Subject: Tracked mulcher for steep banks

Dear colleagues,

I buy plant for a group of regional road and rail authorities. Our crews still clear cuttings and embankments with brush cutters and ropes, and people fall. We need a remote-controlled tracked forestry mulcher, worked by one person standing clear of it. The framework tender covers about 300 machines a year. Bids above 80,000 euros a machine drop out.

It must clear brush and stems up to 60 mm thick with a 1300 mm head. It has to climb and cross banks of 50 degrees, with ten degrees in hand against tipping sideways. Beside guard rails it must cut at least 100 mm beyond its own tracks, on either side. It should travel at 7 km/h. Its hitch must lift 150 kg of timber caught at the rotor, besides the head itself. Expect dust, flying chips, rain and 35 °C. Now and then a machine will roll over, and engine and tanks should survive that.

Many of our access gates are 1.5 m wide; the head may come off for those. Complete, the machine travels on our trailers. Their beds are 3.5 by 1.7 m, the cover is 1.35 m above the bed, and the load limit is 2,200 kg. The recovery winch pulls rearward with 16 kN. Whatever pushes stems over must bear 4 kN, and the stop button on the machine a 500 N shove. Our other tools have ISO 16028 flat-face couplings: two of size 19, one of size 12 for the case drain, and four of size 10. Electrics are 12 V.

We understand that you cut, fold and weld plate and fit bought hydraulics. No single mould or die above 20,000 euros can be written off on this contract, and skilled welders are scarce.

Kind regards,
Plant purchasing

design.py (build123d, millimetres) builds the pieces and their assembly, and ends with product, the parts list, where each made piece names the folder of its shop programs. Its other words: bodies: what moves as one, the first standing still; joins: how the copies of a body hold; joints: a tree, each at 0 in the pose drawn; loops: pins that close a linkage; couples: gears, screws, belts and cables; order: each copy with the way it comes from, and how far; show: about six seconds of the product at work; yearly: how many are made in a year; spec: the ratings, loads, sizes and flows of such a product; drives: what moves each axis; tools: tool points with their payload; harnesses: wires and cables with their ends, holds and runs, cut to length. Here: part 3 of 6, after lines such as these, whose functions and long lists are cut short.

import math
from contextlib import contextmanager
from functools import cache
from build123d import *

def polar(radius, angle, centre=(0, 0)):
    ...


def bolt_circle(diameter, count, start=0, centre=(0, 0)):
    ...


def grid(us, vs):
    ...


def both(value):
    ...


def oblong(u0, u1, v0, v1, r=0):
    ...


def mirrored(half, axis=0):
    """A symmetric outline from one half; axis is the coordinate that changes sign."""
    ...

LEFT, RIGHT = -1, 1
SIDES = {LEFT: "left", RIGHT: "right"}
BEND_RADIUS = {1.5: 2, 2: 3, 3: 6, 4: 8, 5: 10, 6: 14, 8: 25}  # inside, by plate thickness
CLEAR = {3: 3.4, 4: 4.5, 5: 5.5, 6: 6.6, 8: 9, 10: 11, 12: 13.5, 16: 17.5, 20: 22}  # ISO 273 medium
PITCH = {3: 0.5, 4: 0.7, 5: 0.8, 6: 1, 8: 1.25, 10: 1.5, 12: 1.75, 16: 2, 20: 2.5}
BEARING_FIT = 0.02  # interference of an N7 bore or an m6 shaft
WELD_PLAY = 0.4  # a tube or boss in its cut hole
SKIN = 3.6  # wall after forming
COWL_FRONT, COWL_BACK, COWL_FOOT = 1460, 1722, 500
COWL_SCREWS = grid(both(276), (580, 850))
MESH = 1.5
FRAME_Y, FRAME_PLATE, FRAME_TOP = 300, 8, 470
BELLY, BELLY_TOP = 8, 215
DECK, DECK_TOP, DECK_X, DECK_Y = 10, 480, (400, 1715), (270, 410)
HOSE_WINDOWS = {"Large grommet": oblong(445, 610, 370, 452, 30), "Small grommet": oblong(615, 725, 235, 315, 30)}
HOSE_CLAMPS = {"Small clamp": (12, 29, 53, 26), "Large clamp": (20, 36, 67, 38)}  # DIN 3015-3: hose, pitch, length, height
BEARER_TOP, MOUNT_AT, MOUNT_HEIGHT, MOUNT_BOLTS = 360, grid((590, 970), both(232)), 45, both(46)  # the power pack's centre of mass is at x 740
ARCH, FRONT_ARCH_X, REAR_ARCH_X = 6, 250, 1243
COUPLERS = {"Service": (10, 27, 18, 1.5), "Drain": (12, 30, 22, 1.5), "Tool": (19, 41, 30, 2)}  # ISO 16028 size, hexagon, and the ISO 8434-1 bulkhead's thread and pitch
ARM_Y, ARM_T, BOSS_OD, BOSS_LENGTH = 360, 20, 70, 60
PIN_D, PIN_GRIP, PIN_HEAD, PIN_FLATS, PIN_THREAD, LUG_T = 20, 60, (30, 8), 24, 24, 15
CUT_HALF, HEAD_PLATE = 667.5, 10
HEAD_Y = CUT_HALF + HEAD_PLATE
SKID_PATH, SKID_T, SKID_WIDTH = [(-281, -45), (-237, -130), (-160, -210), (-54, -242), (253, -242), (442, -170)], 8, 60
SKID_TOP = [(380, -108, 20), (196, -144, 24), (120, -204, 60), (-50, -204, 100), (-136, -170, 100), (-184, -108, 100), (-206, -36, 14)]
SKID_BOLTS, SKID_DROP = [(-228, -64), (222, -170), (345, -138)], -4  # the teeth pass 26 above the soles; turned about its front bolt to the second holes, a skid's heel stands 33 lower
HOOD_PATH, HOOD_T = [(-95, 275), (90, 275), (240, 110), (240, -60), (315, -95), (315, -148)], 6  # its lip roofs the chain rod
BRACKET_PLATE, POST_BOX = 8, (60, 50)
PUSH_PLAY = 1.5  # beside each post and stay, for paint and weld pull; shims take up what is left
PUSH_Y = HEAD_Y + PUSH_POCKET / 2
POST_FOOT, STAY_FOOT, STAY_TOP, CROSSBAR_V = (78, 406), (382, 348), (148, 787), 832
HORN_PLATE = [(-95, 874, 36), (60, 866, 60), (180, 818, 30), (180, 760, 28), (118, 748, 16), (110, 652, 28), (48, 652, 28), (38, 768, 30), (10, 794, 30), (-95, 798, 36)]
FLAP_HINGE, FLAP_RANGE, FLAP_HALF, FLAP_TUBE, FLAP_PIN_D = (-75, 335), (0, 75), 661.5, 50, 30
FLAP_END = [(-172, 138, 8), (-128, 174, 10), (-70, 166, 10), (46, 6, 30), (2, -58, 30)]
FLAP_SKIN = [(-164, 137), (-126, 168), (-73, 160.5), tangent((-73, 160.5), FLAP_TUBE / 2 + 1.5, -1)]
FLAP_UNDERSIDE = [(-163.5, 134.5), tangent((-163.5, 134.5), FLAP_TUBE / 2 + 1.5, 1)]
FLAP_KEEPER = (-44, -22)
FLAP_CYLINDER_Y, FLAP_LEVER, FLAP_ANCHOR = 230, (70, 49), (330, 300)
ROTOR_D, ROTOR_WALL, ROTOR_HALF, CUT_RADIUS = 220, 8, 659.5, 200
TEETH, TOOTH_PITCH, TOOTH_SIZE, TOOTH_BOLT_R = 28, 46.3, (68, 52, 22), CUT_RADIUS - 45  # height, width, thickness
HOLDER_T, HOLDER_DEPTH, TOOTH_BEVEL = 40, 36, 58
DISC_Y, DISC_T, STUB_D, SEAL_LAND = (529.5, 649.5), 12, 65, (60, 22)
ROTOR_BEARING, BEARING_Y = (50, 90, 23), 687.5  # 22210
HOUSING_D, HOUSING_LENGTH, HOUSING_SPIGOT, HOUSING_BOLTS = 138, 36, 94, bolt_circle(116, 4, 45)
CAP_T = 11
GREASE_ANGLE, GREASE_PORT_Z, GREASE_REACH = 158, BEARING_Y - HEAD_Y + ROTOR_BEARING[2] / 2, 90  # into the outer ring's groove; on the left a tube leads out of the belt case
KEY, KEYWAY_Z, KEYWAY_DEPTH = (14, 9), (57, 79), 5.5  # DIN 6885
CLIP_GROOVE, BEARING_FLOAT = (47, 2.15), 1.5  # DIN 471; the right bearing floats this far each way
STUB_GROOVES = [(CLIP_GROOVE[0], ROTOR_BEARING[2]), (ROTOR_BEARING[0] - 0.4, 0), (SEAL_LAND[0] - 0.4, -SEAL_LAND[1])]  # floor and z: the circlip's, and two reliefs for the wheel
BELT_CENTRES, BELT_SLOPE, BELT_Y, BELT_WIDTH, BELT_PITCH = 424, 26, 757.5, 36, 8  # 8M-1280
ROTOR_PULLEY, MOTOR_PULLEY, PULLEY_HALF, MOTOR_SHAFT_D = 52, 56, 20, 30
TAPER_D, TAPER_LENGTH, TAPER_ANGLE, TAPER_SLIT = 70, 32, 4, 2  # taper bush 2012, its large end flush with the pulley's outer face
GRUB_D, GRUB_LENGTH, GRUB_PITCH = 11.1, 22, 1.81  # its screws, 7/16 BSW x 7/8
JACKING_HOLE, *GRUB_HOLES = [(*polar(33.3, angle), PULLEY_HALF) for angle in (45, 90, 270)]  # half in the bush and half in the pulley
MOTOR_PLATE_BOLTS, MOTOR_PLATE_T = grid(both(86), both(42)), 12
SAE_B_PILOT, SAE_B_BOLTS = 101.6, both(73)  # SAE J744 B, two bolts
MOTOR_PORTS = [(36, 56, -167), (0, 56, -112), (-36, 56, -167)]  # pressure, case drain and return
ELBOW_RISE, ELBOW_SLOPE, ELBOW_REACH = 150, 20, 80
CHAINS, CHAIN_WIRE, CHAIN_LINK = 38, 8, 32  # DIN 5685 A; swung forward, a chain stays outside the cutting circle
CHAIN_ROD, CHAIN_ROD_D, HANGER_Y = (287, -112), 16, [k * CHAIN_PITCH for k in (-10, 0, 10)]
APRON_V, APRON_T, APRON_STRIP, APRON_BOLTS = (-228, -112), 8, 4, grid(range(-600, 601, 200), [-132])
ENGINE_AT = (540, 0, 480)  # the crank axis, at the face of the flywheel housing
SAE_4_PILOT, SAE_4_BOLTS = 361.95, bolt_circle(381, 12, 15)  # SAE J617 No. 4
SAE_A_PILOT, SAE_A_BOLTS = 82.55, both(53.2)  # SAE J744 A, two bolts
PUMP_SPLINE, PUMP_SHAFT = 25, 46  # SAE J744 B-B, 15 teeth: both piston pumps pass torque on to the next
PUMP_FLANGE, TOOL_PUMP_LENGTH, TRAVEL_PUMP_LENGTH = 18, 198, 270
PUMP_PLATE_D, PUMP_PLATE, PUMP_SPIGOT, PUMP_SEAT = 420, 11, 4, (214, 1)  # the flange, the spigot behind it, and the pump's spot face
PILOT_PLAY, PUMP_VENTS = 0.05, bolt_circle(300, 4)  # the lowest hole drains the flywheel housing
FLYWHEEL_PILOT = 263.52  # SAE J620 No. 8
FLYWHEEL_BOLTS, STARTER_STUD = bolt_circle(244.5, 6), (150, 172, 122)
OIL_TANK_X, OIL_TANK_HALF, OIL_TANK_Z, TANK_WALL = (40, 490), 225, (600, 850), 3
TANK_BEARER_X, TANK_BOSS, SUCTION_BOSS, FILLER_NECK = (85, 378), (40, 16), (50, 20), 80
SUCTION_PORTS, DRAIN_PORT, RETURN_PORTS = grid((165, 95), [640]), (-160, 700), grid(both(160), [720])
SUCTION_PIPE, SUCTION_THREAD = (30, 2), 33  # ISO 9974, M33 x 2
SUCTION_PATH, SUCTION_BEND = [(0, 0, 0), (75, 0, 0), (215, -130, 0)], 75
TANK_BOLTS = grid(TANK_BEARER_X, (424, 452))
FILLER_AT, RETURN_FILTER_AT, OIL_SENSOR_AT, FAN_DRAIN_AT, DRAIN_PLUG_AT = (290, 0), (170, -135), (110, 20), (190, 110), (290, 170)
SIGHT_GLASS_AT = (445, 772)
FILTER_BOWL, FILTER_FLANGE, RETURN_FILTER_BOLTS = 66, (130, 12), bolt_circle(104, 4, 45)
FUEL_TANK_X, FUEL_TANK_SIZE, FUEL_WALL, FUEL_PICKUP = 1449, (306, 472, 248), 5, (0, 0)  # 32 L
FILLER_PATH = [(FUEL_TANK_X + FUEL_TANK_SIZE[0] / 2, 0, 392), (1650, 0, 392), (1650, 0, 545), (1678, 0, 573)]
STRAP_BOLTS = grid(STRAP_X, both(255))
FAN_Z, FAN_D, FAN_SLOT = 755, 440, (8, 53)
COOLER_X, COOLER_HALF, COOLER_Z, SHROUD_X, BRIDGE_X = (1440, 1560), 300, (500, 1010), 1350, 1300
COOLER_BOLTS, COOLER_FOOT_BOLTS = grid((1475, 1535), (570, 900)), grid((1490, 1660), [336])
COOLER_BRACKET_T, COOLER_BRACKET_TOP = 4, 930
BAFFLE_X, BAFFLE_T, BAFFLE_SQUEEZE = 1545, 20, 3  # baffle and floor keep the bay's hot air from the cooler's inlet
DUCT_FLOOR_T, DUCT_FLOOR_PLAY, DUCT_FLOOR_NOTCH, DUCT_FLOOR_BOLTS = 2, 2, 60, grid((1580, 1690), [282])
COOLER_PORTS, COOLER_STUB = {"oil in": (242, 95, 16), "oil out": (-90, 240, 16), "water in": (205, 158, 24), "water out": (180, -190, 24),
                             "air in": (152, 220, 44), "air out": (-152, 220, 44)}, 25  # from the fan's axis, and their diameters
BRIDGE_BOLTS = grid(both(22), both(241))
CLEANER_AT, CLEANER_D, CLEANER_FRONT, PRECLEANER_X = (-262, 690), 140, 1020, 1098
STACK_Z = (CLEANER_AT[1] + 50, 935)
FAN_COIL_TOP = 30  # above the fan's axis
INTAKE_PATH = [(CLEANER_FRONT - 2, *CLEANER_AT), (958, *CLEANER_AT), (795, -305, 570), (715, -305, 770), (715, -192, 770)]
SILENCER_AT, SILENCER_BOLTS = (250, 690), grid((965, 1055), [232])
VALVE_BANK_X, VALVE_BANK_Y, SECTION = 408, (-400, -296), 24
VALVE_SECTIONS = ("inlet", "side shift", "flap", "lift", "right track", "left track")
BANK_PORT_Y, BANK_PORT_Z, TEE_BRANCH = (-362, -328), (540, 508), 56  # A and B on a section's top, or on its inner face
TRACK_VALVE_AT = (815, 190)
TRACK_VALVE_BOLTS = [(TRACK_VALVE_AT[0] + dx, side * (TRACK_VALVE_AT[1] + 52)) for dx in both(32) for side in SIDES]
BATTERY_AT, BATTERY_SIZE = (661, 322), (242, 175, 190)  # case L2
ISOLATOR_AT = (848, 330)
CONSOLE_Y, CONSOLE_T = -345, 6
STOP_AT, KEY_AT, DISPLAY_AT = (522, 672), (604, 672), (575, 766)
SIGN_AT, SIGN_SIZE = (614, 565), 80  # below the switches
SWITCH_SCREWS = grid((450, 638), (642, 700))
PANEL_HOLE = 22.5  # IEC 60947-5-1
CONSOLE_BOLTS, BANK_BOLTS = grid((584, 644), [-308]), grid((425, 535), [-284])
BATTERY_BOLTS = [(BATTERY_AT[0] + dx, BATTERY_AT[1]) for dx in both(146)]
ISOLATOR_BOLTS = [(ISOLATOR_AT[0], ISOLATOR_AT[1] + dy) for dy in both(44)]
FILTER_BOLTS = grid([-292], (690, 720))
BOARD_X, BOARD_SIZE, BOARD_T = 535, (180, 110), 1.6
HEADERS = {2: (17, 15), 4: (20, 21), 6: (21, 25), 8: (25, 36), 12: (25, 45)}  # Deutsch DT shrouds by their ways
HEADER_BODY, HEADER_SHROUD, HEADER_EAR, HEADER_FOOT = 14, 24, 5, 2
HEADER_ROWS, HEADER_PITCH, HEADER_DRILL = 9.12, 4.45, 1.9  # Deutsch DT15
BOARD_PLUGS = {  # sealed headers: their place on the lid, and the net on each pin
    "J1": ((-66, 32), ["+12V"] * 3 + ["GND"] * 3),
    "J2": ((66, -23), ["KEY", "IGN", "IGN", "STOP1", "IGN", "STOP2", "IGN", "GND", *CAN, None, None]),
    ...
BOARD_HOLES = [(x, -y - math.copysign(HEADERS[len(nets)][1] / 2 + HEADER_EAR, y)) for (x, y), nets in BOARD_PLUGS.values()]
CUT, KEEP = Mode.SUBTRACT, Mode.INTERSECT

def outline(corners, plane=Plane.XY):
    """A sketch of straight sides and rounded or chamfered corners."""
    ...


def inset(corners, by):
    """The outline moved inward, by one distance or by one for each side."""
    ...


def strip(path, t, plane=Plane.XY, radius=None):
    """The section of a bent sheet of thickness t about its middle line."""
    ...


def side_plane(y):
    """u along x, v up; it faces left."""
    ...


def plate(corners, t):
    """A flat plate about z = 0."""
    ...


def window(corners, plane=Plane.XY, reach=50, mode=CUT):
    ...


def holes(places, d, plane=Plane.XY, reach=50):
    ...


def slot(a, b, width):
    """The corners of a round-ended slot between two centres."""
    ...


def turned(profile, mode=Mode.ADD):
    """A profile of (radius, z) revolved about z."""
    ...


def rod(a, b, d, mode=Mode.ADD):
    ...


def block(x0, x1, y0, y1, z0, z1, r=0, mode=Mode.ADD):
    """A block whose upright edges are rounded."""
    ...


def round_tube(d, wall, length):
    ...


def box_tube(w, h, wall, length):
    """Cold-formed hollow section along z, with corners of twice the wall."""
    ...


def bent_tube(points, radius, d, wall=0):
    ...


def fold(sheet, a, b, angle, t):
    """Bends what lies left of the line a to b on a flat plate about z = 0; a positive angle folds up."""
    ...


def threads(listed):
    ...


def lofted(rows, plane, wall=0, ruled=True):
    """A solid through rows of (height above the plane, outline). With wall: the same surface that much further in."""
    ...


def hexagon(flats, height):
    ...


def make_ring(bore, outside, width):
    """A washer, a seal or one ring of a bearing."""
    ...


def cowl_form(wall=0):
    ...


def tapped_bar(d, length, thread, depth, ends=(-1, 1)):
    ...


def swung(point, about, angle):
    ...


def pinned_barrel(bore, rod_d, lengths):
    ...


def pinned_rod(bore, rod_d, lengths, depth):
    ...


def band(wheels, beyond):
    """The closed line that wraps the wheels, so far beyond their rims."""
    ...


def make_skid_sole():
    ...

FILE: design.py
def make_skid_flange():
    with BuildPart() as part:
        plate([SKID_PATH[0], *((*p, 120 + SKID_T / 2) for p in SKID_PATH[1:-1]), SKID_PATH[-1], *SKID_TOP], 8)
        add(make_skid_sole(), mode=CUT)
        holes(SKID_BOLTS, CLEAR[12])
    return part.part


def make_push_post():
    """From its foot bolt."""
    low, high = -30, CROSSBAR_V - 30 - POST_FOOT[1]
    with BuildPart() as part:
        box_tube(*POST_BOX, 4, 2 * high)
        split(bisect_by=Plane.XY.offset(low))
        holes([(0, 0)], 20.5, Plane.XZ)
    return part.part


def make_push_stay():
    half = math.dist(STAY_FOOT, STAY_TOP) / 2
    with BuildPart() as part:
        box_tube(POST_BOX[1], POST_BOX[1], 4, round(2 * half) + 52)
        holes(grid([0], both(half)), 20.5, Plane.XZ)
    return part.part


def make_crush_sleeve():
    with BuildPart() as part:
        round_tube(30, 4, POST_BOX[1] - 8)
    return part.part


def make_crossbar():
    with BuildPart() as part:
        box_tube(60, 60, 4, 2 * PUSH_Y + POST_BOX[1])
    return part.part


def make_horn_plate():
    with BuildPart() as part:
        plate(HORN_PLATE, 8)
        holes([STAY_TOP], CLEAR[20])
    return part.part


def make_stay_lug():
    """It is notched round the crossbar's lower rear corner."""
    (u, v), back, under = STAY_TOP, POST_FOOT[0] + 30, CROSSBAR_V - 30
    with BuildPart() as part:
        plate([(back - 42, v - 30, 10), (u + 30, v - 30, 25), (u + 30, v + 28, 25), (back, under + 45), (back, under), (back - 42, under)], 8)
        holes([STAY_TOP], CLEAR[20])
    return part.part


def make_shim():
    return make_ring(20.2, 28, PUSH_PLAY)


def make_knee_brace():
    with BuildPart() as part:
        plate([(0, -190), (0, -130), (100, 0), (150, 0)], 8)
    return part.part


def make_push_comb():
    with BuildPart() as part:
        plate([(15, 640), (15, -640)] + [(-38 - 42 * (k % 2), -640 + 160 * k, 8) for k in range(9)], 6)
    return part.part


def make_flap_tube():
    with BuildPart() as part:
        round_tube(FLAP_TUBE, 5, 2 * FLAP_HALF)
    return part.part


def make_flap_end():
    with BuildPart() as part:
        plate(FLAP_END, 6)
        holes([(0, 0)], FLAP_TUBE + WELD_PLAY)
    return part.part


def make_flap_skin():
    with BuildPart() as part:
        extrude(strip(FLAP_SKIN, 3), FLAP_HALF - 12, both=True)
        edge = Plane((*FLAP_SKIN[-1], -FLAP_CYLINDER_Y), x_dir=Vector(*FLAP_SKIN[-2]) - Vector(*FLAP_SKIN[-1]), z_dir=(0, 0, 1))
        window(oblong(-5, 49, *both(5)), edge, ARM_T / 2 + WELD_PLAY)  # the lever passes
    return part.part


def make_flap_underside():
    with BuildPart() as part:
        extrude(strip(FLAP_UNDERSIDE, 3), FLAP_HALF - 12, both=True)
    return part.part


def make_flap_lever():
    """It reaches four fifths round the tube; the cylinder's 22.6 kN bend its root with 70 MPa."""
    u, v = FLAP_LEVER
    with BuildPart() as part:
        plate([(-14, -34, 4), (28, -34, 20), (u + 33, v + 4, 20), (u - 4, v + 33, 20), (-30, 44, 20), (-42, 14, 4), (-28, -1), (0, 0)], ARM_T)
        holes([(0, 0)], FLAP_TUBE + WELD_PLAY)
        holes([FLAP_LEVER], PIN_D)
    return part.part


def make_flap_bush():
    """It floats in the tube; its collar is shut in between the tube's end and the side plate."""
    bore, seat = FLAP_PIN_D / 2 + 0.1, FLAP_TUBE / 2 - 5.22
    with BuildPart() as part:
        turned([(bore, -50, -0.5), (seat, -50, -1), (seat, 0), (24, 0), (24, 5, -0.5), (bore, 5, -0.5)])
    return part.part


def make_flap_pin():
    with BuildPart() as part:
        turned([(0, -68), (FLAP_PIN_D / 2, -68, -2), (FLAP_PIN_D / 2, 13, -1), (0, 13)])
    return part.part


def make_pin_flag():
    with BuildPart() as part:
        plate(slot((0, 0), FLAP_KEEPER, 46), 6)
        holes([(0, 0)], FLAP_PIN_D + WELD_PLAY)
        holes([FLAP_KEEPER], CLEAR[10])
    return part.part


def flap_pin_at():
    return FLAP_HINGE[0] + FLAP_LEVER[0], FLAP_HINGE[1] + FLAP_LEVER[1]


def flap_lengths():
    return [math.dist(FLAP_ANCHOR, swung(flap_pin_at(), FLAP_HINGE, angle)) for angle in (0, *FLAP_RANGE)]


def make_flap_barrel():
    return pinned_barrel(40, 20, flap_lengths())


def make_flap_rod():
    return pinned_rod(40, 20, flap_lengths(), 62)


def make_chain_rod():
    return tapped_bar(CHAIN_ROD_D, 2 * CUT_HALF, 8, 18)


def make_rod_hanger():
    """A fork under the hood's lip: it stiffens the lip and backs the rod against stumps."""
    (u, v), ((u0, v0), (u1, v1)) = CHAIN_ROD, HOOD_PATH[3:5]
    slope, back = (v1 - v0) / (u1 - u0), u1 - HOOD_T / 2
    roof = lambda at: (at, v0 + slope * (at - u0) - HOOD_T / 2 * math.hypot(1, slope))
    with BuildPart() as part:
        plate([roof(u - 32), (u - 24, v - 14, 4), (back, v - 14), (back, v1 - 14), roof(back - 12)], 8)
        window(slot(CHAIN_ROD, (u, v - 30), CHAIN_ROD_D + 0.6))
    return part.part


def make_chain():
    """Three links, hanging on the rod, from its axis."""
    top, half = CHAIN_ROD_D / 2 + CHAIN_WIRE, 16.6
    link = oblong(*both(half), top - CHAIN_LINK - 2 * CHAIN_WIRE, top, half - 0.3)
    with BuildPart() as part:
        for k in range(3):
            plane = Plane((0, -(CHAIN_LINK - 0.1) * k, 0)).rotated((0, 90 * (k % 2), 0))
            extrude(outline(link, plane) - outline(inset(link, CHAIN_WIRE), plane), CHAIN_WIRE / 2, both=True)
    return part.part


def make_apron():
    with BuildPart() as part:
        plate(oblong(*both(CUT_HALF - 18), *APRON_V, 5), APRON_T)
        holes(APRON_BOLTS, CLEAR[8])
    return part.part


def make_apron_strip():
    v = APRON_BOLTS[0][1]
    with BuildPart() as part:
        plate(oblong(*both(CUT_HALF - 22), v - 16, v + 16, 5), APRON_STRIP)
        holes(APRON_BOLTS, CLEAR[8])
    return part.part


def make_rotor_tube():
    with BuildPart() as part:
        round_tube(ROTOR_D, ROTOR_WALL, 2 * ROTOR_HALF)
        for at, z in grid(bolt_circle(ROTOR_D + 10, 6), both(DISC_Y[0])):  # for the inner discs' plug welds
            rod((0, 0, z), (*at, z), 12, CUT)
    return part.part


def rotor_disc(stock=0):
    """Turned to 0.05 of play on the stub and 0.2 in the tube."""
    with BuildPart() as part:
        Cylinder(ROTOR_D / 2 - ROTOR_WALL - 0.1 + stock, DISC_T)
        holes([(0, 0)], STUB_D + 0.05 - 2 * stock)
        if not stock:
            chamfer(part.edges().filter_by(GeomType.CIRCLE), 1)
    return part.part


def make_rotor_disc():
    return rotor_disc()


def make_balance_weight():
    r = ROTOR_D / 2
    with BuildPart() as part:
        plate([polar(r - 5, -16), (*polar(r + 20, -16), 4), (r + 22, 0, 60), (*polar(r + 20, 16), 4), polar(r - 5, 16)], 12)
        holes([(0, 0)], ROTOR_D)
    return part.part


def bearing_y(side):
    """The right bearing stands further out by its carrier plate and its float."""
    return BEARING_Y + (HEAD_PLATE + BEARING_FLOAT) * (side == RIGHT)


def stub_end(side):
    return BELT_Y - BEARING_Y + 21 if side == LEFT else ROTOR_BEARING[2] + 7


def stub(side, stock=0):
    """From the bearing's shoulder, z outward. With stock on journal and seal land, it is the outline as turned, before grooves and keyway."""
    r, land, back, end = (ROTOR_BEARING[0] + BEARING_FIT) / 2 + stock, SEAL_LAND[0] / 2 + stock, DISC_Y[0] - 16 - bearing_y(side), stub_end(side)
    with BuildPart() as part:
        turned([(0, back), (STUB_D / 2, back, -1), (STUB_D / 2, -SEAL_LAND[1], -0.5), (land, -SEAL_LAND[1]), (land, 0, -1 - stock), (r, 0), (r, end, -1 - stock), (0, end)])
        if not stock:
            for floor, z in STUB_GROOVES:
                turned(oblong(floor / 2, STUB_D, z, z + CLIP_GROOVE[1]), CUT)
            if side == LEFT:
                window(slot(*grid([0], KEYWAY_Z), KEY[0]), Plane.YZ.offset(r), KEYWAY_DEPTH)
    return part.part


def make_drive_stub():
    return stub(LEFT)


def make_idle_stub():
    return stub(RIGHT)


def make_circlip():
    with BuildPart() as part:
        add(make_ring(CLIP_GROOVE[0], 57, 2))
        block(0, 30, *both(1.5), 0, 2, mode=CUT)
    return part.part


def make_key():
    with BuildPart() as part:
        extrude(outline(slot(*grid([0], KEYWAY_Z), KEY[0]), Plane.YZ), KEY[1])
    return part.part


def make_tooth_holder():
    """x is radial, and the rotor turns toward +y."""
    r, seat = ROTOR_D / 2, CUT_RADIUS - TOOTH_SIZE[0] - 1
    with BuildPart() as part:
        plate([(r - 25, 23), (seat, 23, 4), (seat, 0), (CUT_RADIUS - 19, 0, 3), (CUT_RADIUS - 25, -HOLDER_DEPTH, 5), (r + 25, -HOLDER_DEPTH, 6), (r - 40, -62)], HOLDER_T)
        holes([(0, 0)], ROTOR_D)
        holes([(TOOTH_BOLT_R, 0)], CLEAR[16], Plane.XZ)
    return part.part


def make_limiter():
    r = ROTOR_D / 2
    with BuildPart() as part:
        plate([polar(r - 9, 27), (*polar(CUT_RADIUS - 19, 23), 8), (*polar(CUT_RADIUS - 11, 50), 110), (*polar(CUT_RADIUS - 25, 81), 90), (*polar(r + 23, 108), 10), polar(r - 9, 108), polar(r - 9, 68)], 10)
        holes([(0, 0)], ROTOR_D)
    return part.part


def tooth_blank(seat=0, land=3):
    """z runs from the seat to the cutting face, x outward from the screw. The forging has stock on its seat and a land at its edge."""
    height, width, thick = TOOTH_SIZE
    tip = CUT_RADIUS - TOOTH_BOLT_R
    with BuildPart() as part:
        extrude(outline(oblong(tip - height, tip, *both(width / 2), 6), Plane.XY.offset(thick)), -thick - seat)
        draft([f for f in part.faces() if abs(f.normal_at().Z) < 0.5], Plane.XY.offset(thick).reverse(), 6)
        window([(tip, thick - land), (tip - 2 * thick, -thick - land), (tip, -thick - land)], Plane.XZ)
    return part.part


def make_tooth():
    edge = CUT_RADIUS - TOOTH_BOLT_R, TOOTH_SIZE[2]
    with BuildPart() as part:
        add(tooth_blank())
        window([edge, polar(-20, TOOTH_BEVEL, edge), (edge[0], 0)], Plane.XZ)
        holes([(0, 0)], 16)
    return part.part


def make_bearing_housing():
    seat, shoulder = ROTOR_BEARING[1] / 2 + BEARING_FIT, BEARING_Y - HEAD_Y  # G7: the outer ring slides
    with BuildPart() as part:
        turned([(31, -8, -0.5), (HOUSING_SPIGOT / 2, -8, -1), (HOUSING_SPIGOT / 2, 0), (HOUSING_D / 2, 0, -1), (HOUSING_D / 2, HOUSING_LENGTH, -1), (seat, HOUSING_LENGTH, -1),
                (seat, shoulder), (40, shoulder, -0.5), (40, -1), (31, -1)])
        holes(HOUSING_BOLTS, CLEAR[10])
        for start, d in ((0, 6 - PITCH[6]), (HOUSING_D / 2 - 10, 6)):
            rod(*((*polar(r, GREASE_ANGLE), GREASE_PORT_Z) for r in (start, HOUSING_D)), d, CUT)
    return part.part


def bearing_cap(inside):
    with BuildPart() as part:
        turned([(HOUSING_D / 2, 0, -0.5), (HOUSING_D / 2, CAP_T, -1), *inside])
        holes(HOUSING_BOLTS, CLEAR[10])
    return part.part


def make_seal_cap():
    """Its spigot locates the left bearing, and with it the rotor."""
    spigot, r = BEARING_Y + ROTOR_BEARING[2] - HEAD_Y - HOUSING_LENGTH + 0.1, ROTOR_BEARING[1] / 2 - 0.1
    return bearing_cap([(26, CAP_T), (26, 9), (31, 9), (31, 2, -0.5), (40, 2), (40, spigot), (r, spigot, -0.5), (r, 0)])


def make_blind_cap():
    return bearing_cap([(0, CAP_T), (0, 8), (31, 8), (31, 2), (40, 2), (40, 0)])


def make_grease_nipple():
    with BuildPart() as part:
        hexagon(7, 3)
        turned([(0, -5), (3, -5), (3, 1), (2, 4), (3.2, 5.5), (2, 7.5), (0, 7.5)])
    return part.part


def make_grease_tube():
    with BuildPart() as part:
        hexagon(9, GREASE_REACH)
        threads(PIECES["Grease tube"]["threads"])
        holes([(0, 0)], 2.5, reach=GREASE_REACH)
    return part.part


def make_inner_seal():
    return make_ring(60, 80, 8)


def make_outer_seal():
    return make_ring(50, 62, 7)


def raceway(grow, margin):
    width = ROTOR_BEARING[2]
    return [(39 + grow + margin / 5, margin), (39 + grow + width / 10, width / 2, 40), (39 + grow + margin / 5, width - margin)]


def make_rotor_inner_ring():
    """With its two rows of rollers, which the outer ring's hollow raceway keeps."""
    bore, _, width = ROTOR_BEARING
    with BuildPart() as part:
        turned([(bore / 2, 0), (31, 0), (31, 1), *raceway(-0.05, 1), (31, width - 1), (31, width), (bore / 2, width)])
    return part.part


def make_rotor_outer_ring():
    _, outside, width = ROTOR_BEARING
    with BuildPart() as part:
        turned([*raceway(0, 0), (outside / 2, width), (outside / 2, 0)])
    return part.part


def pulley_radius(teeth):
    return teeth * BELT_PITCH / (2 * math.pi) - 0.8


def taper(length):
    """The cone on which a pulley and its bush meet, from the outer face inward."""
    return [(TAPER_D / 2, PULLEY_HALF, -0.5), (TAPER_D / 2 - length * math.tan(math.radians(TAPER_ANGLE)), PULLEY_HALF - length, -0.5)]


def pulley(name, teeth, flanged=False):
    r = pulley_radius(teeth)
    face = [(r, PULLEY_HALF), (r - 14, PULLEY_HALF), (r - 18, 15), (42, 15), (42, PULLEY_HALF)]
    with BuildPart() as part:
        turned(face + taper(2 * PULLEY_HALF) + [(u, -z) for u, z in reversed(face)])
        holes(bolt_circle(2 * r - 1.6, teeth), 5.2)
        for z in (-PULLEY_HALF, PULLEY_HALF - 1) if flanged else ():
            turned(oblong(r - 6, r + 5, z, z + 1))
        threads(PIECES[name]["threads"])
        holes([JACKING_HOLE], GRUB_D + 0.4, reach=GRUB_LENGTH)
    return part.part


def make_rotor_pulley():
    return pulley("Rotor pulley", ROTOR_PULLEY, flanged=True)  # its flanges guide the belt, which comes off over the plain motor pulley


def make_motor_pulley():
    return pulley("Motor pulley", MOTOR_PULLEY)


def taper_bush(bore, keyway):
    """As drawn shut on its shaft: the grub screws run in the pulley's threads, bear on the floors of the bush's pockets and push it into the cone."""
    with BuildPart() as part:
        turned([(bore / 2, PULLEY_HALF, -0.5), *taper(TAPER_LENGTH), (bore / 2, PULLEY_HALF - TAPER_LENGTH, -0.5)])
        window(oblong(0, bore / 2 + keyway[1], *both(keyway[0] / 2)))
        window(oblong(-TAPER_D, 0, *both(TAPER_SLIT / 2)))
        holes(GRUB_HOLES, GRUB_D + 0.4, reach=GRUB_LENGTH)
        holes([JACKING_HOLE], GRUB_D)
    return part.part


def make_rotor_taper_bush():
    return taper_bush(ROTOR_BEARING[0] + BEARING_FIT, (KEY[0], 3.8))


def make_motor_taper_bush():
    return taper_bush(MOTOR_SHAFT_D, (8, 3.3))


def make_drive_belt():
    wheels = [(0, 0, pulley_radius(ROTOR_PULLEY)), (BELT_CENTRES, 0, pulley_radius(MOTOR_PULLEY))]
    with BuildPart() as part:
        extrude(Face(band(wheels, 3), [band(wheels, 0)]), BELT_WIDTH / 2, both=True)
    return part.part


def make_motor_plate():
    with BuildPart() as part:
        plate(mirrored(mirrored([(112, 56, 10), (40, 92, 20)]), 1), MOTOR_PLATE_T)
        holes([(0, 0)], SAE_B_PILOT + 0.3)
        holes(grid([0], SAE_B_BOLTS), 12)
        for u, v in MOTOR_PLATE_BOLTS:
            window(slot((u - 6, v), (u + 6, v), CLEAR[10]))
    return part.part


def make_tension_lug():
    with BuildPart() as part:
        plate([(-22, 0), (22, 0), (22, 28, 6), (-22, 28, 6)], 15)
        holes([(0, 10)], 10)
    return part.part


def sae_flange(pilot, bolts, t, size=12):
    """A two-bolt flange behind z = 0, with its pilot ahead."""
    reach = bolts[1] + 30
    extrude(outline([(0, -reach, 16), (pilot / 2 + 20, 0, pilot / 2 + 4), (0, reach, 16), (-pilot / 2 - 20, 0, pilot / 2 + 4)]), -t)
    rod((0, 0, 0), (0, 0, 9), pilot)
    holes(grid([0], bolts), CLEAR[size], reach=t)


def make_rotor_motor():
    with BuildPart() as part:
        sae_flange(SAE_B_PILOT, SAE_B_BOLTS, 18)
        turned([(0, 52), (36, 52, -3), (36, 0), (52, -18), (56, -140, 8), (0, -140)])
        block(-56, 56, -56, 56, -195, -140, 4)
        rod(MOTOR_PORTS[1], Vector(MOTOR_PORTS[1]) - Vector(0, 12, 0), 36)
        threads(PIECES["Rotor motor"]["threads"])
        rod((0, 0, -100), (0, 0, 52), 30.1, CUT)
        rod((0, 0, -120), (0, 0, -40), 74.2, CUT)
    return part.part


def elbow_tip(short=0):
    return Vector(0, *polar(ELBOW_REACH - short, ELBOW_SLOPE, (0, ELBOW_RISE)))


def make_hose_elbow():
    with BuildPart() as part:
        hexagon(27, 30)
        bent_tube([(0, 0, 0), (0, 0, ELBOW_RISE), elbow_tip(20)], 45, 21)
        rod(elbow_tip(42), elbow_tip(), 31)
        threads(PIECES["Hose elbow"]["threads"])
    return part.part


def make_motor_shaft():
    r, end = MOTOR_SHAFT_D / 2, BELT_Y - HEAD_Y + PULLEY_HALF
    with BuildPart() as part:
        turned([(0, -119.9), (37, -119.9), (37, -40.1), (r, -40.1), (r, end, -1), (0, end)])
        block(0, 18, -4, 4, end - 38, end - 2)
    return part.part


# ======================================================================== Engine and pumps
def engine_feet():
    return [(x - ENGINE_AT[0], y) for x, y in MOUNT_AT]


def make_engine():
    foot = BEARER_TOP + MOUNT_HEIGHT - ENGINE_AT[2]
    with BuildPart() as part:
        rod((0, 0, 0), (30, 0, 0), 404)  # flywheel housing
        add(Solid.make_cone(196, 150, 75, Plane.YZ.offset(30)))
        block(100, 590, -135, 135, -110, 250, 25)  # crankcase
        block(140, 540, -115, 115, -225, -110, 30)  # sump
        block(135, 570, -112, 112, 250, 365, 20)  # head
        add(lofted([(365, oblong(145, 560, -90, 90, 30)), (435, oblong(160, 545, -68, 68, 30))], Plane.XY))  # rocker cover
        rod((480, 0, 430), (480, 0, 455), 50)
        for x in (230, 345, 460):  # webs, injectors and manifold branches
            block(x - 6, x + 6, -146, 146, -60, 240)
            rod((x, -40, 400), (x, -40, 462), 24)
            rod((x, -150, 318), (x, 150, 318), 44)
        rod((205, -152, 300), (500, -152, 300), 76)  # inlet manifold
        bent_tube([(175, -222, 290), (175, -140, 290), (175, -140, 458), (175, 190, 458), (260, 190, 345), (350, 190, 345)], 36, 50)  # air duct to the compressor
        rod((200, -103, 373), (490, -103, 373), 24)  # fuel rail
        rod((200, 145, 318), (490, 145, 318), 54)  # exhaust manifold and turbocharger
        rod((440, 190, 345), (500, 190, 345), 96)
        rod((395, 190, 345), (440, 190, 345), 50)
        rod((345, 190, 345), (395, 190, 345), 112)
        block(410, 530, 165, 245, 290, 305, 10)
        rod((95, 168, 60), (290, 168, 60), 88)  # starter
        rod((150, 172, 122), (270, 172, 122), 50)
        rod((455, -182, 70), (585, -182, 70), 124)  # alternator
        rod((585, -182, 70), (620, -182, 70), 62)
        rod((330, -130, 90), (330, -225, 90), 84)  # oil filter
        block(175, 270, -175, -130, 20, 190, 8)  # control unit
        for z, d in ((0, 140), (230, 110)):  # crank and water pump pulleys
            rod((585, 0, z), (620, 0, z), d)
        for x, y in engine_feet():
            block(x - 30, x + 30, y / 2, y * 1.12, foot, foot + 14, 10)
        for x, y in engine_feet():
            rod((x, y, foot), (x, y, foot + 14), CLEAR[12], CUT)
        holes([(x - ENGINE_AT[0], y) for x, y in SILENCER_BOLTS], CLEAR[8], Plane.XY.offset(297), 9)
        rod((0, 0, 0), (34, 0, 0), SAE_4_PILOT, CUT)
        rod((0, 0, 0), (40, 0, 0), FLYWHEEL_PILOT, CUT)
        threads(PIECES["Engine"]["threads"])
    return part.part


def make_engine_mount():
    with BuildPart() as part:
        block(-60, 60, -30, 30, 0, 4, 25)
        turned([(0, 4), (32, 4), (27, MOUNT_HEIGHT, 4), (0, MOUNT_HEIGHT)])
        holes(grid(MOUNT_BOLTS, [0]), CLEAR[10])
        threads(PIECES["Engine mount"]["threads"])
    return part.part


def make_flywheel_coupling():
    bore = PUMP_SPLINE / 2
    with BuildPart() as part:
        turned([(bore, 0), (FLYWHEEL_PILOT / 2 - PILOT_PLAY, 0, -1), (FLYWHEEL_PILOT / 2 - PILOT_PLAY, 10), (45, 10), (40, 34), (bore, 34)])
        holes(FLYWHEEL_BOLTS, CLEAR[10])
        window(oblong(*both(3), *both(bore + 2)))  # 15-tooth spline
    return part.part


def pump_plate_blank():
    """From the flywheel housing's face, z toward the pumps."""
    with BuildPart() as part:
        rod((0, 0, -PUMP_SPIGOT), (0, 0, PUMP_PLATE), PUMP_PLATE_D)
        holes([(0, 0)], math.floor(SAE_B_PILOT) - 3)
        holes(SAE_4_BOLTS, CLEAR[10])
        holes(PUMP_VENTS, CLEAR[6])
        holes(grid([0], SAE_B_BOLTS), 12)
    return part.part


def make_pump_plate():
    """Its spigot centres it in the flywheel housing and its bore centres the pump, 0.05 off the crank's axis at most."""
    spigot, bore, seat = (SAE_4_PILOT - PILOT_PLAY) / 2, (SAE_B_PILOT + PILOT_PLAY) / 2, PUMP_PLATE - PUMP_SEAT[1]
    with BuildPart() as part:
        turned([(bore, -PUMP_SPIGOT), (spigot, -PUMP_SPIGOT, -0.8), (spigot, 0), (PUMP_PLATE_D / 2, 0), (PUMP_PLATE_D / 2, PUMP_PLATE), (PUMP_SEAT[0] / 2, PUMP_PLATE), (PUMP_SEAT[0] / 2, seat), (bore, seat, -0.8)])
        holes(SAE_4_BOLTS, CLEAR[10])
        holes(PUMP_VENTS, CLEAR[6])
        holes(grid([0], SAE_B_BOLTS), 12)
    return part.part


def pump_shaft(length, d):
    rod((0, 0, 0), (0, 0, length), d)
    block(*both(3), *both(d / 2 + 2), 12, length)  # spline


def piston_pump(length, next_pilot, next_shaft, name):
    """y is up. A through drive at the back takes the next pump."""
    with BuildPart() as part:
        sae_flange(SAE_B_PILOT, SAE_B_BOLTS, PUMP_FLANGE)
        pump_shaft(PUMP_SHAFT, PUMP_SPLINE)
        block(-68, 68, -56, 56, 20 - length, -PUMP_FLANGE, 18)
        block(-60, 60, -90, 90, -length, 24 - length, 40)
        block(-125, 125, -42, 42, -130, -85, 8)  # port blocks
        for x in both(48):  # proportional coils
            rod((x, 66, -150), (x, 66, -70), 38)
        rod((0, 0, -length), (0, 0, 10 - length), next_pilot + 0.1, CUT)
        rod((0, 0, -length), (0, 0, PUMP_SHAFT + 2 - length), next_shaft, CUT)
        block(*both(3), *both(next_shaft / 2 + 2), -length, PUMP_SHAFT + 2 - length, mode=CUT)
        threads(PIECES[name]["threads"])
    return part.part


def make_tool_pump():
    return piston_pump(TOOL_PUMP_LENGTH, SAE_B_PILOT, PUMP_SPLINE, "Tool pump")


def make_travel_pump():
    return piston_pump(TRAVEL_PUMP_LENGTH, SAE_A_PILOT, 16, "Travel pump")


def make_gear_pump():
    with BuildPart() as part:
        sae_flange(SAE_A_PILOT, SAE_A_BOLTS, PUMP_FLANGE, 10)
        pump_shaft(32, 16)
        block(-50, 50, -38, 38, -100, -PUMP_FLANGE, 22)
    return part.part


def make_silencer():
    y, z = SILENCER_AT
    with BuildPart() as part:
        rod((860, y, z), (1170, y, z), 124)
        block(950, 1070, 165, 245, 760, 770, 10)
        rod((1010, 215, 720), (1010, 215, 762), 56)
        rod((900, y, z + 25), (900, 366, z + 25), 45)
        rod((900, y + 70, z + 25), (900, 366, z + 25), 41, CUT)
        for x, y in SILENCER_BOLTS:
            rod((x, y, 760), (x, y, 770), 8, CUT)
    return part.part


def make_air_cleaner():
    """Its front cover unclips and swings aside on the hose; the element comes forward into the open bay."""
    y, z = CLEANER_AT
    with BuildPart() as part:
        rod((CLEANER_FRONT, y, z), (REAR_ARCH_X - ARCH / 2, y, z), CLEANER_D)
        for x in (1024, 1036, 1048):
            rod((x, y, z), (x + 6, y, z), CLEANER_D + 8)
        for angle in (75, 195, 280):  # over-centre clips
            rod(*((x, *polar(CLEANER_D / 2 + 3, angle, CLEANER_AT)) for x in (CLEANER_FRONT + 2, CLEANER_FRONT + 42)), 9)
        rod((CLEANER_FRONT - 28, y, z), (CLEANER_FRONT, y, z), 50)
        rod((PRECLEANER_X, y, z), (PRECLEANER_X, y, z + 90), 72)
        rod((PRECLEANER_X, y, STACK_Z[0]), (PRECLEANER_X, y, z + 90), 60, CUT)
        threads(PIECES["Air cleaner"]["threads"])
    return part.part


def make_intake_stack():
    with BuildPart() as part:
        round_tube(60, 2, STACK_Z[1] - STACK_Z[0])
    return part.part


def make_precleaner():
    with BuildPart() as part:
        turned([(30, 0), (36, 0), (36, 18), (72, 26), (72, 34), (77, 34), (77, 124, 10), (0, 130), (0, 30), (30, 30)])
    return part.part


def make_intake_hose():
    with BuildPart() as part:
        bent_tube(INTAKE_PATH, 50, 58, 4)
    return part.part


def worm_clip(d):
    with BuildPart() as part:
        round_tube(d + 1.6, 0.8, 12)
        block(-11, 11, d / 2 + 0.4, d / 2 + 10, *both(6), 2)
    return part.part


def make_hose_clip():
    return worm_clip(58)


def make_stack_clip():
    return worm_clip(72)

def make_fan_guard():
    """One half. ISO 13857 asks 20 behind slots of this width; the blades are 22 behind."""
    r, (width, length), bar = FAN_D / 2 + 6, FAN_SLOT, 3
    with BuildPart() as part:
        Cylinder(r + 14, MESH)
        plate(oblong(*both(40), *both(253), 8), MESH)
        split(bisect_by=Plane.YZ.offset(0.5))
        holes([(0, 0)], 30)
        holes([at for at in BRIDGE_BOLTS if at[0] > 0], CLEAR[8])
        slots = []
        for u, v in grid(range(6, int(r) - width, width + bar), range(2, int(r), length + bar)):
            low, high = max(v, 20 * (u < 20)), min(v + length, round(math.sqrt(r ** 2 - (u + width) ** 2)))
            slots += [outline(oblong(u, u + width, side * low, side * high)) for side in SIDES if high - low >= width]
        extrude(slots, MESH, both=True, mode=CUT)
    return part.part


def make_cooler():
    (front, back), (low, high) = COOLER_X, COOLER_Z
    with BuildPart() as part:
        block(front, back, *both(COOLER_HALF), low, high, 6)
        block(SHROUD_X, front, *both(COOLER_HALF - 30), low, high, 6)
        rod((SHROUD_X, 0, FAN_Z), (front, 0, FAN_Z), FAN_D + 16, CUT)
        for z in range(low + 50, high - 50, 22):  # air ways between the tubes
            block(front, back, *both(COOLER_HALF - 40), z, z + 10, mode=CUT)
        for y, z, d in COOLER_PORTS.values():
            rod((SHROUD_X - COOLER_STUB, y, FAN_Z + z), (SHROUD_X, y, FAN_Z + z), d)
        rod((1500, -150, high), (1500, -150, high + 25), 50)
        threads(PIECES["Cooler"]["threads"])
    return part.part


def cooler_bracket(side):
    """Stands on the deck, carries the cooler, and takes the cowl's screws in its rear flange."""
    t, y = COOLER_BRACKET_T, COOLER_HALF + COOLER_BRACKET_T / 2
    bend = BEND_RADIUS[t] + t
    back, foot = COWL_BACK - SKIN - bend, DECK_TOP + bend
    with BuildPart() as part:
        plate([(1455, foot - 42, 5), (1685, foot - 42, 5), (1685, 545, 4), (back + 36, 545, 5), (back + 36, 885, 5), (1685, 885, 4), (1560, COOLER_BRACKET_TOP, 10), (1455, COOLER_BRACKET_TOP, 10)], t)
        window(oblong(1575, 1660, 570, 850, 30))
        holes(COOLER_BOLTS + [(x, foot - (v - y - bend + t / 2)) for x, v in COOLER_FOOT_BOLTS], CLEAR[8])
        holes([(back + y - v - bend + t / 2, z) for v, z in COWL_SCREWS if v > 0], 8.7)
        fold(part.part, (back, 1), (back, 0), 90 * side, t)
        fold(part.part, (1, foot), (0, foot), -90 * side, t)
    return part.part


def make_left_cooler_bracket():
    return cooler_bracket(LEFT)


def make_right_cooler_bracket():
    return cooler_bracket(RIGHT)


def make_cooler_baffle():
    """It lies over the cooler and down both brackets; the cowl's taper wedges onto its rim."""
    y, foot, r = COOLER_HALF + COOLER_BRACKET_T, DECK_TOP + COOLER_BRACKET_T, BEND_RADIUS[COOLER_BRACKET_T]
    back = Plane.YZ.offset(BAFFLE_X + BAFFLE_T)
    rim = cowl_form(SKIN - BAFFLE_SQUEEZE) & outline(oblong(*both(450), foot, 1200), back)
    with BuildPart() as part:
        extrude(rim, BAFFLE_T, dir=FORE)
        window(mirrored([(y + 2 * r, foot), (y, foot, r), (y, COOLER_BRACKET_TOP), (COOLER_HALF, COOLER_BRACKET_TOP), (COOLER_HALF, COOLER_Z[1])]), back)
    return part.part


def make_duct_floor():
    """Shuts the frame's tub off between cooler and grille. Its lip stands under the cooler, and its notch passes the fuel filler and drains it."""
    z, half = DECK_TOP + DUCT_FLOOR_T / 2, COOLER_HALF - DUCT_FLOOR_PLAY
    with BuildPart() as part:
        extrude(strip([(BAFFLE_X, COOLER_Z[0] - DUCT_FLOOR_PLAY), (BAFFLE_X, z), (COWL_BACK - DUCT_FLOOR_PLAY, z)], DUCT_FLOOR_T, Plane.XZ), half, both=True)
        window(slot(FILLER_PATH[1][:2], (COWL_BACK, 0), DUCT_FLOOR_NOTCH), Plane.XY.offset(z))
        holes(mirrored(DUCT_FLOOR_BOLTS, 1), CLEAR[8], Plane.XY.offset(z))
    return part.part


def make_fan_bridge():
    foot, web = SHROUD_X - MESH - BRIDGE_X - 2.5, -2.5
    with BuildPart() as part:
        extrude(strip(mirrored([(foot, 255), (foot, 210), (web, 150)], 1), 5, Plane.XZ), 50, both=True)
        holes([(0, 0)], 71, Plane.YZ)
        holes(BRIDGE_BOLTS + grid([0], both(52)), CLEAR[8], Plane.YZ, 60)
    return part.part


def make_fan_motor():
    with BuildPart() as part:
        rod((0, 0, -80), (0, 0, 40), 70)
        block(-42, 42, -66, 66, 0, 14, 30)
        block(-35, 35, 10, 35, -80, -44, mode=CUT)  # the end cover holds the reversing valve, and its coil stands on this flat
        rod((0, 10, -62), (0, FAN_COIL_TOP, -62), 32)
        rod((0, 0, -40), (0, 0, 40), 20.1, CUT)
        rod((0, 0, -60), (0, 0, -20), 50.2, CUT)
        threads(PIECES["Fan motor"]["threads"])
    return part.part


def make_fan():
    with BuildPart() as part:
        turned([(0, -59.9), (25, -59.9), (25, -20.1), (10, -20.1), (10, 75), (62, 75, 6), (62, 125, 6), (0, 125)])
        for k in range(7):
            window([(50, -18), (FAN_D / 2 - 4, -45, 10), (FAN_D / 2 - 4, 45, 10), (50, 18)], Plane(Pos(0, 0, 100) * Rot(0, 0, k * 360 / 7) * Rot(35, 0, 0)), 2, Mode.ADD)
    return part.part


# ======================================================================== Tanks and valves
def make_tank_trough():
    (front, back), (low, high), y = OIL_TANK_X, OIL_TANK_Z, OIL_TANK_HALF - TANK_WALL / 2
    with BuildPart() as part:
        extrude(strip(mirrored([(-y, high - 5), (-y, low + TANK_WALL / 2)]), TANK_WALL, Plane.YZ.offset(front)), back - front)
        holes([DRAIN_PLUG_AT], 24, Plane.XY.offset(low))
        holes([SIGHT_GLASS_AT], 24, side_plane(-y))
    return part.part


def tank_wall(ports):
    (low, high), y, r = OIL_TANK_Z, OIL_TANK_HALF - TANK_WALL, BEND_RADIUS[TANK_WALL]
    with BuildPart() as part:
        plate(mirrored([(y, high - 5), (y, low + TANK_WALL, r)]), 5)
        holes(ports, 25)
    return part.part


def make_tank_front():
    return tank_wall([*SUCTION_PORTS, DRAIN_PORT])


def make_tank_end():
    return tank_wall(RETURN_PORTS)


def make_suction_pipe():
    """From a port in the front wall to the middle of the floor, which a half-full tank covers on any slope."""
    with BuildPart() as part:
        bent_tube(SUCTION_PATH, SUCTION_BEND, *SUCTION_PIPE)
    return part.part


def make_tank_baffle():
    """It stands between the return filter and the suction pipes."""
    floor = OIL_TANK_Z[0] + TANK_WALL
    with BuildPart() as part:
        plate(oblong(OIL_TANK_X[0] + 45, OIL_TANK_X[1] - 45, floor, floor + 180, 3), TANK_WALL)
    return part.part


def make_tank_top():
    with BuildPart() as part:
        plate(oblong(*OIL_TANK_X, *both(OIL_TANK_HALF + 5), 5), 5)
        holes([FILLER_AT, OIL_SENSOR_AT, FAN_DRAIN_AT], 24)
        holes([RETURN_FILTER_AT], FILTER_BOWL + 4)
    return part.part


def make_tank_bearer():
    y, top = FRAME_Y - FRAME_PLATE - 4, OIL_TANK_Z[0] - 4
    with BuildPart() as part:
        extrude(strip(mirrored([(-y, 406), (-y, 520), (-OIL_TANK_HALF + 10, top)]), 8, Plane.YZ), 20, both=True)
        holes([(x - TANK_BEARER_X[0], z) for x, z in TANK_BOLTS[:2]], 8, Plane.XZ, 300)
    return part.part


def make_tank_boss():
    return make_ring(20, *TANK_BOSS)


def make_suction_boss():
    return make_ring(SUCTION_THREAD, *SUCTION_BOSS)


def make_filler_neck():
    """With 32 L in the 46 L tank, the oil stands 71 up the neck at most on a 60 degree slope."""
    with BuildPart() as part:
        add(make_ring(18.5, TANK_BOSS[0], FILLER_NECK))
        holes([(0, 0)], 20, Plane.XY.offset(FILLER_NECK), 20)
    return part.part


def make_filter_flange():
    with BuildPart() as part:
        add(make_ring(FILTER_BOWL + 1, *FILTER_FLANGE))
        holes(RETURN_FILTER_BOLTS, 8)
    return part.part


def screwed_fitting(profile, probe=0):
    """Stud end ISO 9974-2, M20 x 1.5, with its own seal under the hexagon."""
    with BuildPart() as part:
        hexagon(27, 10)
        turned([(0, -14), (10, -14), (10, 10), *profile])
        if probe:
            rod((0, 0, 0), (0, 0, -probe), 8)
    return part.part


def make_oil_cap():
    return screwed_fitting([(20, 10), (20, 25), (32, 25), (32, 62, 8), (0, 62)])


def make_return_filter():
    """Its bowl hangs in the tank, and its outlet tube ends 45 above the floor."""
    r, flange = FILTER_BOWL / 2, FILTER_FLANGE[0] / 2 - 2
    with BuildPart() as part:
        turned([(0, -130), (12, -130), (12, -214), (14, -214), (14, -130), (r, -130, -4), (r, 0), (flange, 0), (flange, 10), (40, 10), (40, 62, 8), (0, 62)])
        rod((0, 0, 36), (52, 0, 36), 32)
        holes(RETURN_FILTER_BOLTS, CLEAR[8])
    return part.part


def make_oil_sensor():
    return screwed_fitting([(11, 10), (11, 38), (0, 38)], 190)


def make_tank_union():
    return screwed_fitting([(13, 10), (13, 24), (0, 24)])


def make_drain_plug():
    return screwed_fitting([(0, 10)])


def make_sight_glass():
    return screwed_fitting([(9, 13), (0, 14)])


def make_suction_union():
    with BuildPart() as part:
        hexagon(41, 10)
        rod((0, 0, 10), (0, 0, 48), 40)
        threads(PIECES["Suction union"]["threads"])
        rod((0, 0, -20), (0, 0, 40), 25, CUT)
    return part.part


def fuel_tank_form(wall=0):
    length, width, height = FUEL_TANK_SIZE
    with BuildPart() as part:
        block(*both(length / 2 - wall), *both(width / 2 - wall), wall, height - wall)
        fillet(part.edges(), 20 - wall)
        for at, (z, way) in grid(both(width / 5), ((0, 1), (height, -1))):  # two swages along the floor and the roof keep them flat
            window([(at, z + way * (10 + wall * math.hypot(1, 0.5)), 12 + wall), *((at + y, z + way * (wall * math.hypot(1, 0.5) - 20)) for y in both(60))], Plane.YZ, length)
    return part.part


def make_fuel_tank():
    with BuildPart() as part:
        add(fuel_tank_form())
        add(fuel_tank_form(FUEL_WALL), mode=CUT)
        holes([(0, FILLER_PATH[0][2] - BELLY_TOP)], 42, Plane.YZ.offset(FUEL_TANK_SIZE[0] / 2))
        holes([FUEL_PICKUP], 20, Plane.XY.offset(FUEL_TANK_SIZE[2]))
    return part.part


def make_fuel_filler():
    root, mouth = Vector(FILLER_PATH[0]), Vector(FILLER_PATH[-1])
    with BuildPart() as part:
        bent_tube(FILLER_PATH, 35, 50, 4)
        add(Plane(root, z_dir=(1, 0, 0)) * make_ring(44, 62, 5))
        rod(mouth, mouth + (mouth - Vector(FILLER_PATH[-2])).normalized() * 25, 70)
    return part.part


def make_fuel_pickup():
    """Its weighted strainer swings to the low side on a limp hose, and draws down to a tenth of the tank on a 60 degree slope."""
    with BuildPart() as part:
        turned([(0, -238), (9, -238, 3), (9, -205, 3), (5, -205), (5, -14), (9.5, -14), (11.5, -6), (10.5, -6), (10.5, 0), (16, 0), (16, 26, 3), (0, 26)])
    return part.part


def hat_strap(half, height, foot, bolt, radius):
    with BuildPart() as part:
        extrude(strip(mirrored([(-foot, 1), (-half - 1, 1), (-half - 1, height + 1)]), 2, Plane.YZ, radius), 15, both=True)
        holes(grid([0], both(bolt)), CLEAR[8])
    return part.part


def make_tank_strap():
    return hat_strap(FUEL_TANK_SIZE[1] / 2, FUEL_TANK_SIZE[2], 268, STRAP_BOLTS[1][1], 3)


def make_battery_strap():
    return hat_strap(BATTERY_SIZE[0] / 2, BATTERY_SIZE[2], 160, BATTERY_BOLTS[1][0] - BATTERY_AT[0], 3)


def make_battery_tray():
    y = BATTERY_SIZE[1] / 2 + 1
    with BuildPart() as part:
        extrude(strip(mirrored([(-y, 24), (-y, 1)]), 2, Plane.YZ), 160, both=True)
        holes([(x - BATTERY_AT[0], 0) for x, _ in BATTERY_BOLTS], CLEAR[8])
    return part.part


def section_x(name):
    return VALVE_BANK_X + SECTION * (VALVE_SECTIONS.index(name) + 0.5)


def make_valve_bank():
    (outer, inner), span = VALVE_BANK_Y, (VALVE_BANK_X, VALVE_BANK_X + SECTION * len(VALVE_SECTIONS))
    with BuildPart() as part:
        block(*span, outer + 22, inner + 24, 0, 8)
        block(*span, outer + 26, inner, 0, 100)
        for x in map(section_x, VALVE_SECTIONS):
            block(x - 10, x + 10, outer, outer + 30, 8, 84, 4)
            rod((x, outer + 14, 84), (x, outer + 14, 108), 15)
        holes(BANK_BOLTS, CLEAR[8])
        threads(PIECES["Valve bank"]["threads"])
    return part.part


def make_lift_tee():
    with BuildPart() as part:
        hexagon(17, 24)
        rod((0, 0, 0), (0, 0, TEE_BRANCH + 20), 14)
        rod((0, 0, TEE_BRANCH), (-20, 0, TEE_BRANCH), 13)
        threads(PIECES["Lift tee"]["threads"])
    return part.part


def twin_clamp(name):
    """Both halves and the cover plate as one; the hoses lie along x."""
    d, pitch, length, height = HOSE_CLAMPS[name]
    with BuildPart() as part:
        block(*both(15), *both(length / 2), 0, height, 3)
        holes(grid(both(pitch / 2), [height / 2]), d, Plane.YZ)
        holes([(0, 0)], CLEAR[8])
    return part.part


def make_large_clamp():
    return twin_clamp("Large clamp")


def make_small_clamp():
    return twin_clamp("Small clamp")


def grommet(corners):
    """It lines a window in the frame's side, with a bead on each face."""
    with BuildPart() as part:
        plate(inset(corners, -0.3), FRAME_PLATE)
        for side in SIDES:
            window(inset(corners, -1.5), Plane.XY.offset(side * (FRAME_PLATE / 2 + 1.5)), 1.5, Mode.ADD)
        window(inset(corners, 5))
        fillet([edge for face in part.faces().filter_by(Plane.XY) if abs(face.center().Z) > FRAME_PLATE / 2 + 1 for edge in face.inner_wires()[0].edges()], 4)
    return part.part


def make_large_grommet():
    return grommet(HOSE_WINDOWS["Large grommet"])


def make_small_grommet():
    return grommet(HOSE_WINDOWS["Small grommet"])


def make_track_valve():
    with BuildPart() as part:
        block(-45, 45, -35, 64, 0, 8, 4)
        block(-45, 45, -35, 35, 0, 62, 4)
        add(Pos(16, 0, 86) * Solid.make_sphere(28))  # recoil accumulator
        holes([(x - TRACK_VALVE_AT[0], y - TRACK_VALVE_AT[1]) for x, y in TRACK_VALVE_BOLTS if y > 0], CLEAR[8])
    return part.part


def make_pressure_filter():
    x, y = FRONT_ARCH_X + ARCH / 2, FILTER_BOLTS[0][0]
    with BuildPart() as part:
        block(x, x + 85, y - 50, y + 57, 672, 735, 6)
        with Locations((x + 46, y - 22, 610)):
            Cylinder(38, 124)
        threads(PIECES["Pressure filter"]["threads"])
    return part.part


def coupling(kind):
    """ISO 16028 flat-face pair on a bulkhead stud, with the hose's ferrule."""
    _, d, thread, _ = COUPLERS[kind]
    r = d / 2
    with BuildPart() as part:
        hexagon(d, 16)
        turned([(0, -34), (thread / 2, -34), (thread / 2, 1), (r - 3, 16), (r - 3, 40), (r + 1, 40, -2), (r + 1, 92, -2), (r - 4, 92), (r - 4, 112), (r, 112, -1), (r, 132, -1), (r - 6, 132), (r - 6, 148), (r - 2, 148, -1), (r - 2, 195, -2), (0, 195)])
    return part.part


def make_service_coupling():
    return coupling("Service")


def make_drain_coupling():
    return coupling("Drain")


def make_tool_coupling():
    return coupling("Tool")


def make_bulkhead_nut(thread):
    with BuildPart() as part:
        hexagon(next(flats for _, flats, d, _ in COUPLERS.values() if d == thread), 8)
        holes([(0, 0)], thread)
    return part.part


# ======================================================================== Electrics
def make_battery():
    length, width, height = BATTERY_SIZE
    with BuildPart() as part:
        block(*both(length / 2), *both(width / 2), 0, height)
        fillet(part.edges(), 4)
        for x in both(95):
            rod((x, -60, height), (x, -60, height + 18), 18)
    return part.part


def make_main_fuse():
    with BuildPart() as part:
        block(*both(11), *both(11), 0, 30, 3)
        threads(PIECES["Main fuse"]["threads"])
    return part.part


def make_isolator():
    with BuildPart() as part:
        block(-22, 22, -56, 56, 0, 6, 8)
        block(-22, 22, -30, 30, 0, 62, 8)
        rod((0, 30, 42), (0, 34, 42), 24)
        for y in both(16):
            rod((0, y, 62), (0, y, 74), 8)
        holes([(0, y - ISOLATOR_AT[1]) for _, y in ISOLATOR_BOLTS], CLEAR[8], reach=7)
    return part.part


def make_console():
    bend = BEND_RADIUS[CONSOLE_T] + CONSOLE_T
    foot, (x, z) = DECK_TOP + bend, DISPLAY_AT
    with BuildPart() as part:
        plate([(564, foot - 42, 5), (664, foot - 42, 5), (664, 804, 10), (484, 804, 10), (424, 722, 10), (424, 614, 10), (564, 614, 10)], CONSOLE_T)
        holes([STOP_AT, KEY_AT], 44)
        holes(SWITCH_SCREWS, 6)
        holes([DISPLAY_AT], 36)
        holes([(x + dx, z) for dx in both(60)], CLEAR[6])
        holes([(u, foot - (y - CONSOLE_Y - bend + CONSOLE_T / 2)) for u, y in CONSOLE_BOLTS], CLEAR[8])
        fold(part.part, (1, foot), (0, foot), -90, CONSOLE_T)
    return part.part


def make_switch_plate():
    with BuildPart() as part:
        plate(oblong(434, 654, 628, 714, 22), 2)
        holes([STOP_AT, KEY_AT], PANEL_HOLE)
        holes(SWITCH_SCREWS, CLEAR[6])
    return part.part


def make_stop_button():
    with BuildPart() as part:
        turned([(0, -40), (10, -40), (10, -18), (11, -18), (11, 0), (15, 0), (15, 16), (21, 16), (21, 32, 7), (0, 34)])
    return part.part


def make_stop_collar():
    return make_ring(PANEL_HOLE, 60, 1)


def make_rotor_sign():
    with BuildPart() as part:
        plate(oblong(*both(SIGN_SIZE / 2), *both(SIGN_SIZE / 2), 4), 1)
    return part.part


def make_key_switch():
    with BuildPart() as part:
        turned([(0, -40), (10, -40), (10, -18), (11, -18), (11, 0), (15, 0), (15, 12, -2), (0, 12)])
        block(-2, 2, -11, 11, 12, 36)
    return part.part


def make_panel_nut():
    return make_ring(22, 30, 6)


def make_display():
    with BuildPart() as part:
        block(*both(82), *both(33), 0, 16, 8)
        block(*both(56), *both(27), 15, 16, 3, CUT)
        for x, y in grid(both(69), range(-21, 22, 14)):
            rod((x, y, 16), (x, y, 17.5), 10)
        rod((0, 0, 0), (0, 0, -12), 30)
        threads(PIECES["Display"]["threads"])
    return part.part


def eared_box(height):
    block(-28, 28, -72, 72, 0, 5, 8)
    block(-38, 38, -50, 50, 0, height, 8)
    holes(grid([0], both(62)), CLEAR[6])


def make_receiver():
    with BuildPart() as part:
        eared_box(50)
        rod((-15, 25, 50), (-15, 25, 160), 10)
    return part.part


def make_fuse_box():
    with BuildPart() as part:
        eared_box(56)
    return part.part


def header_pins(ways):
    """As seen on the board, numbered up one row and down the other."""
    row = [(HEADER_ROWS / 2, HEADER_PITCH * (k - (ways / 2 - 1) / 2)) for k in range(ways // 2)]
    return row + [(-u, -v) for u, v in row]


def make_controller_board():
    with BuildPart() as part:
        block(*both(BOARD_SIZE[0] / 2), *both(BOARD_SIZE[1] / 2), 0, BOARD_T)
        holes(BOARD_HOLES, 3.2)
        holes([(x + u, v - y) for (x, y), nets in BOARD_PLUGS.values() for u, v in header_pins(len(nets))], HEADER_DRILL)
    return part.part


def header_screws(ways):
    return grid([0], both(HEADERS[ways][1] / 2 + HEADER_EAR))


def make_header(ways):
    x, y = (size / 2 for size in HEADERS[ways])
    with BuildPart() as part:
        block(*both(x + HEADER_EAR), *both(y + 2 * HEADER_EAR), HEADER_FOOT - HEADER_BODY, 0, 4)
        rod((0, y + HEADER_EAR, -HEADER_BODY), (0, y + HEADER_EAR, 0), 8)  # its foot keeps it off the solder joints
        block(*both(x), *both(y), 0, HEADER_SHROUD, 3)
        threads(PIECES[f"Header DT{ways}"]["threads"])
    return part.part
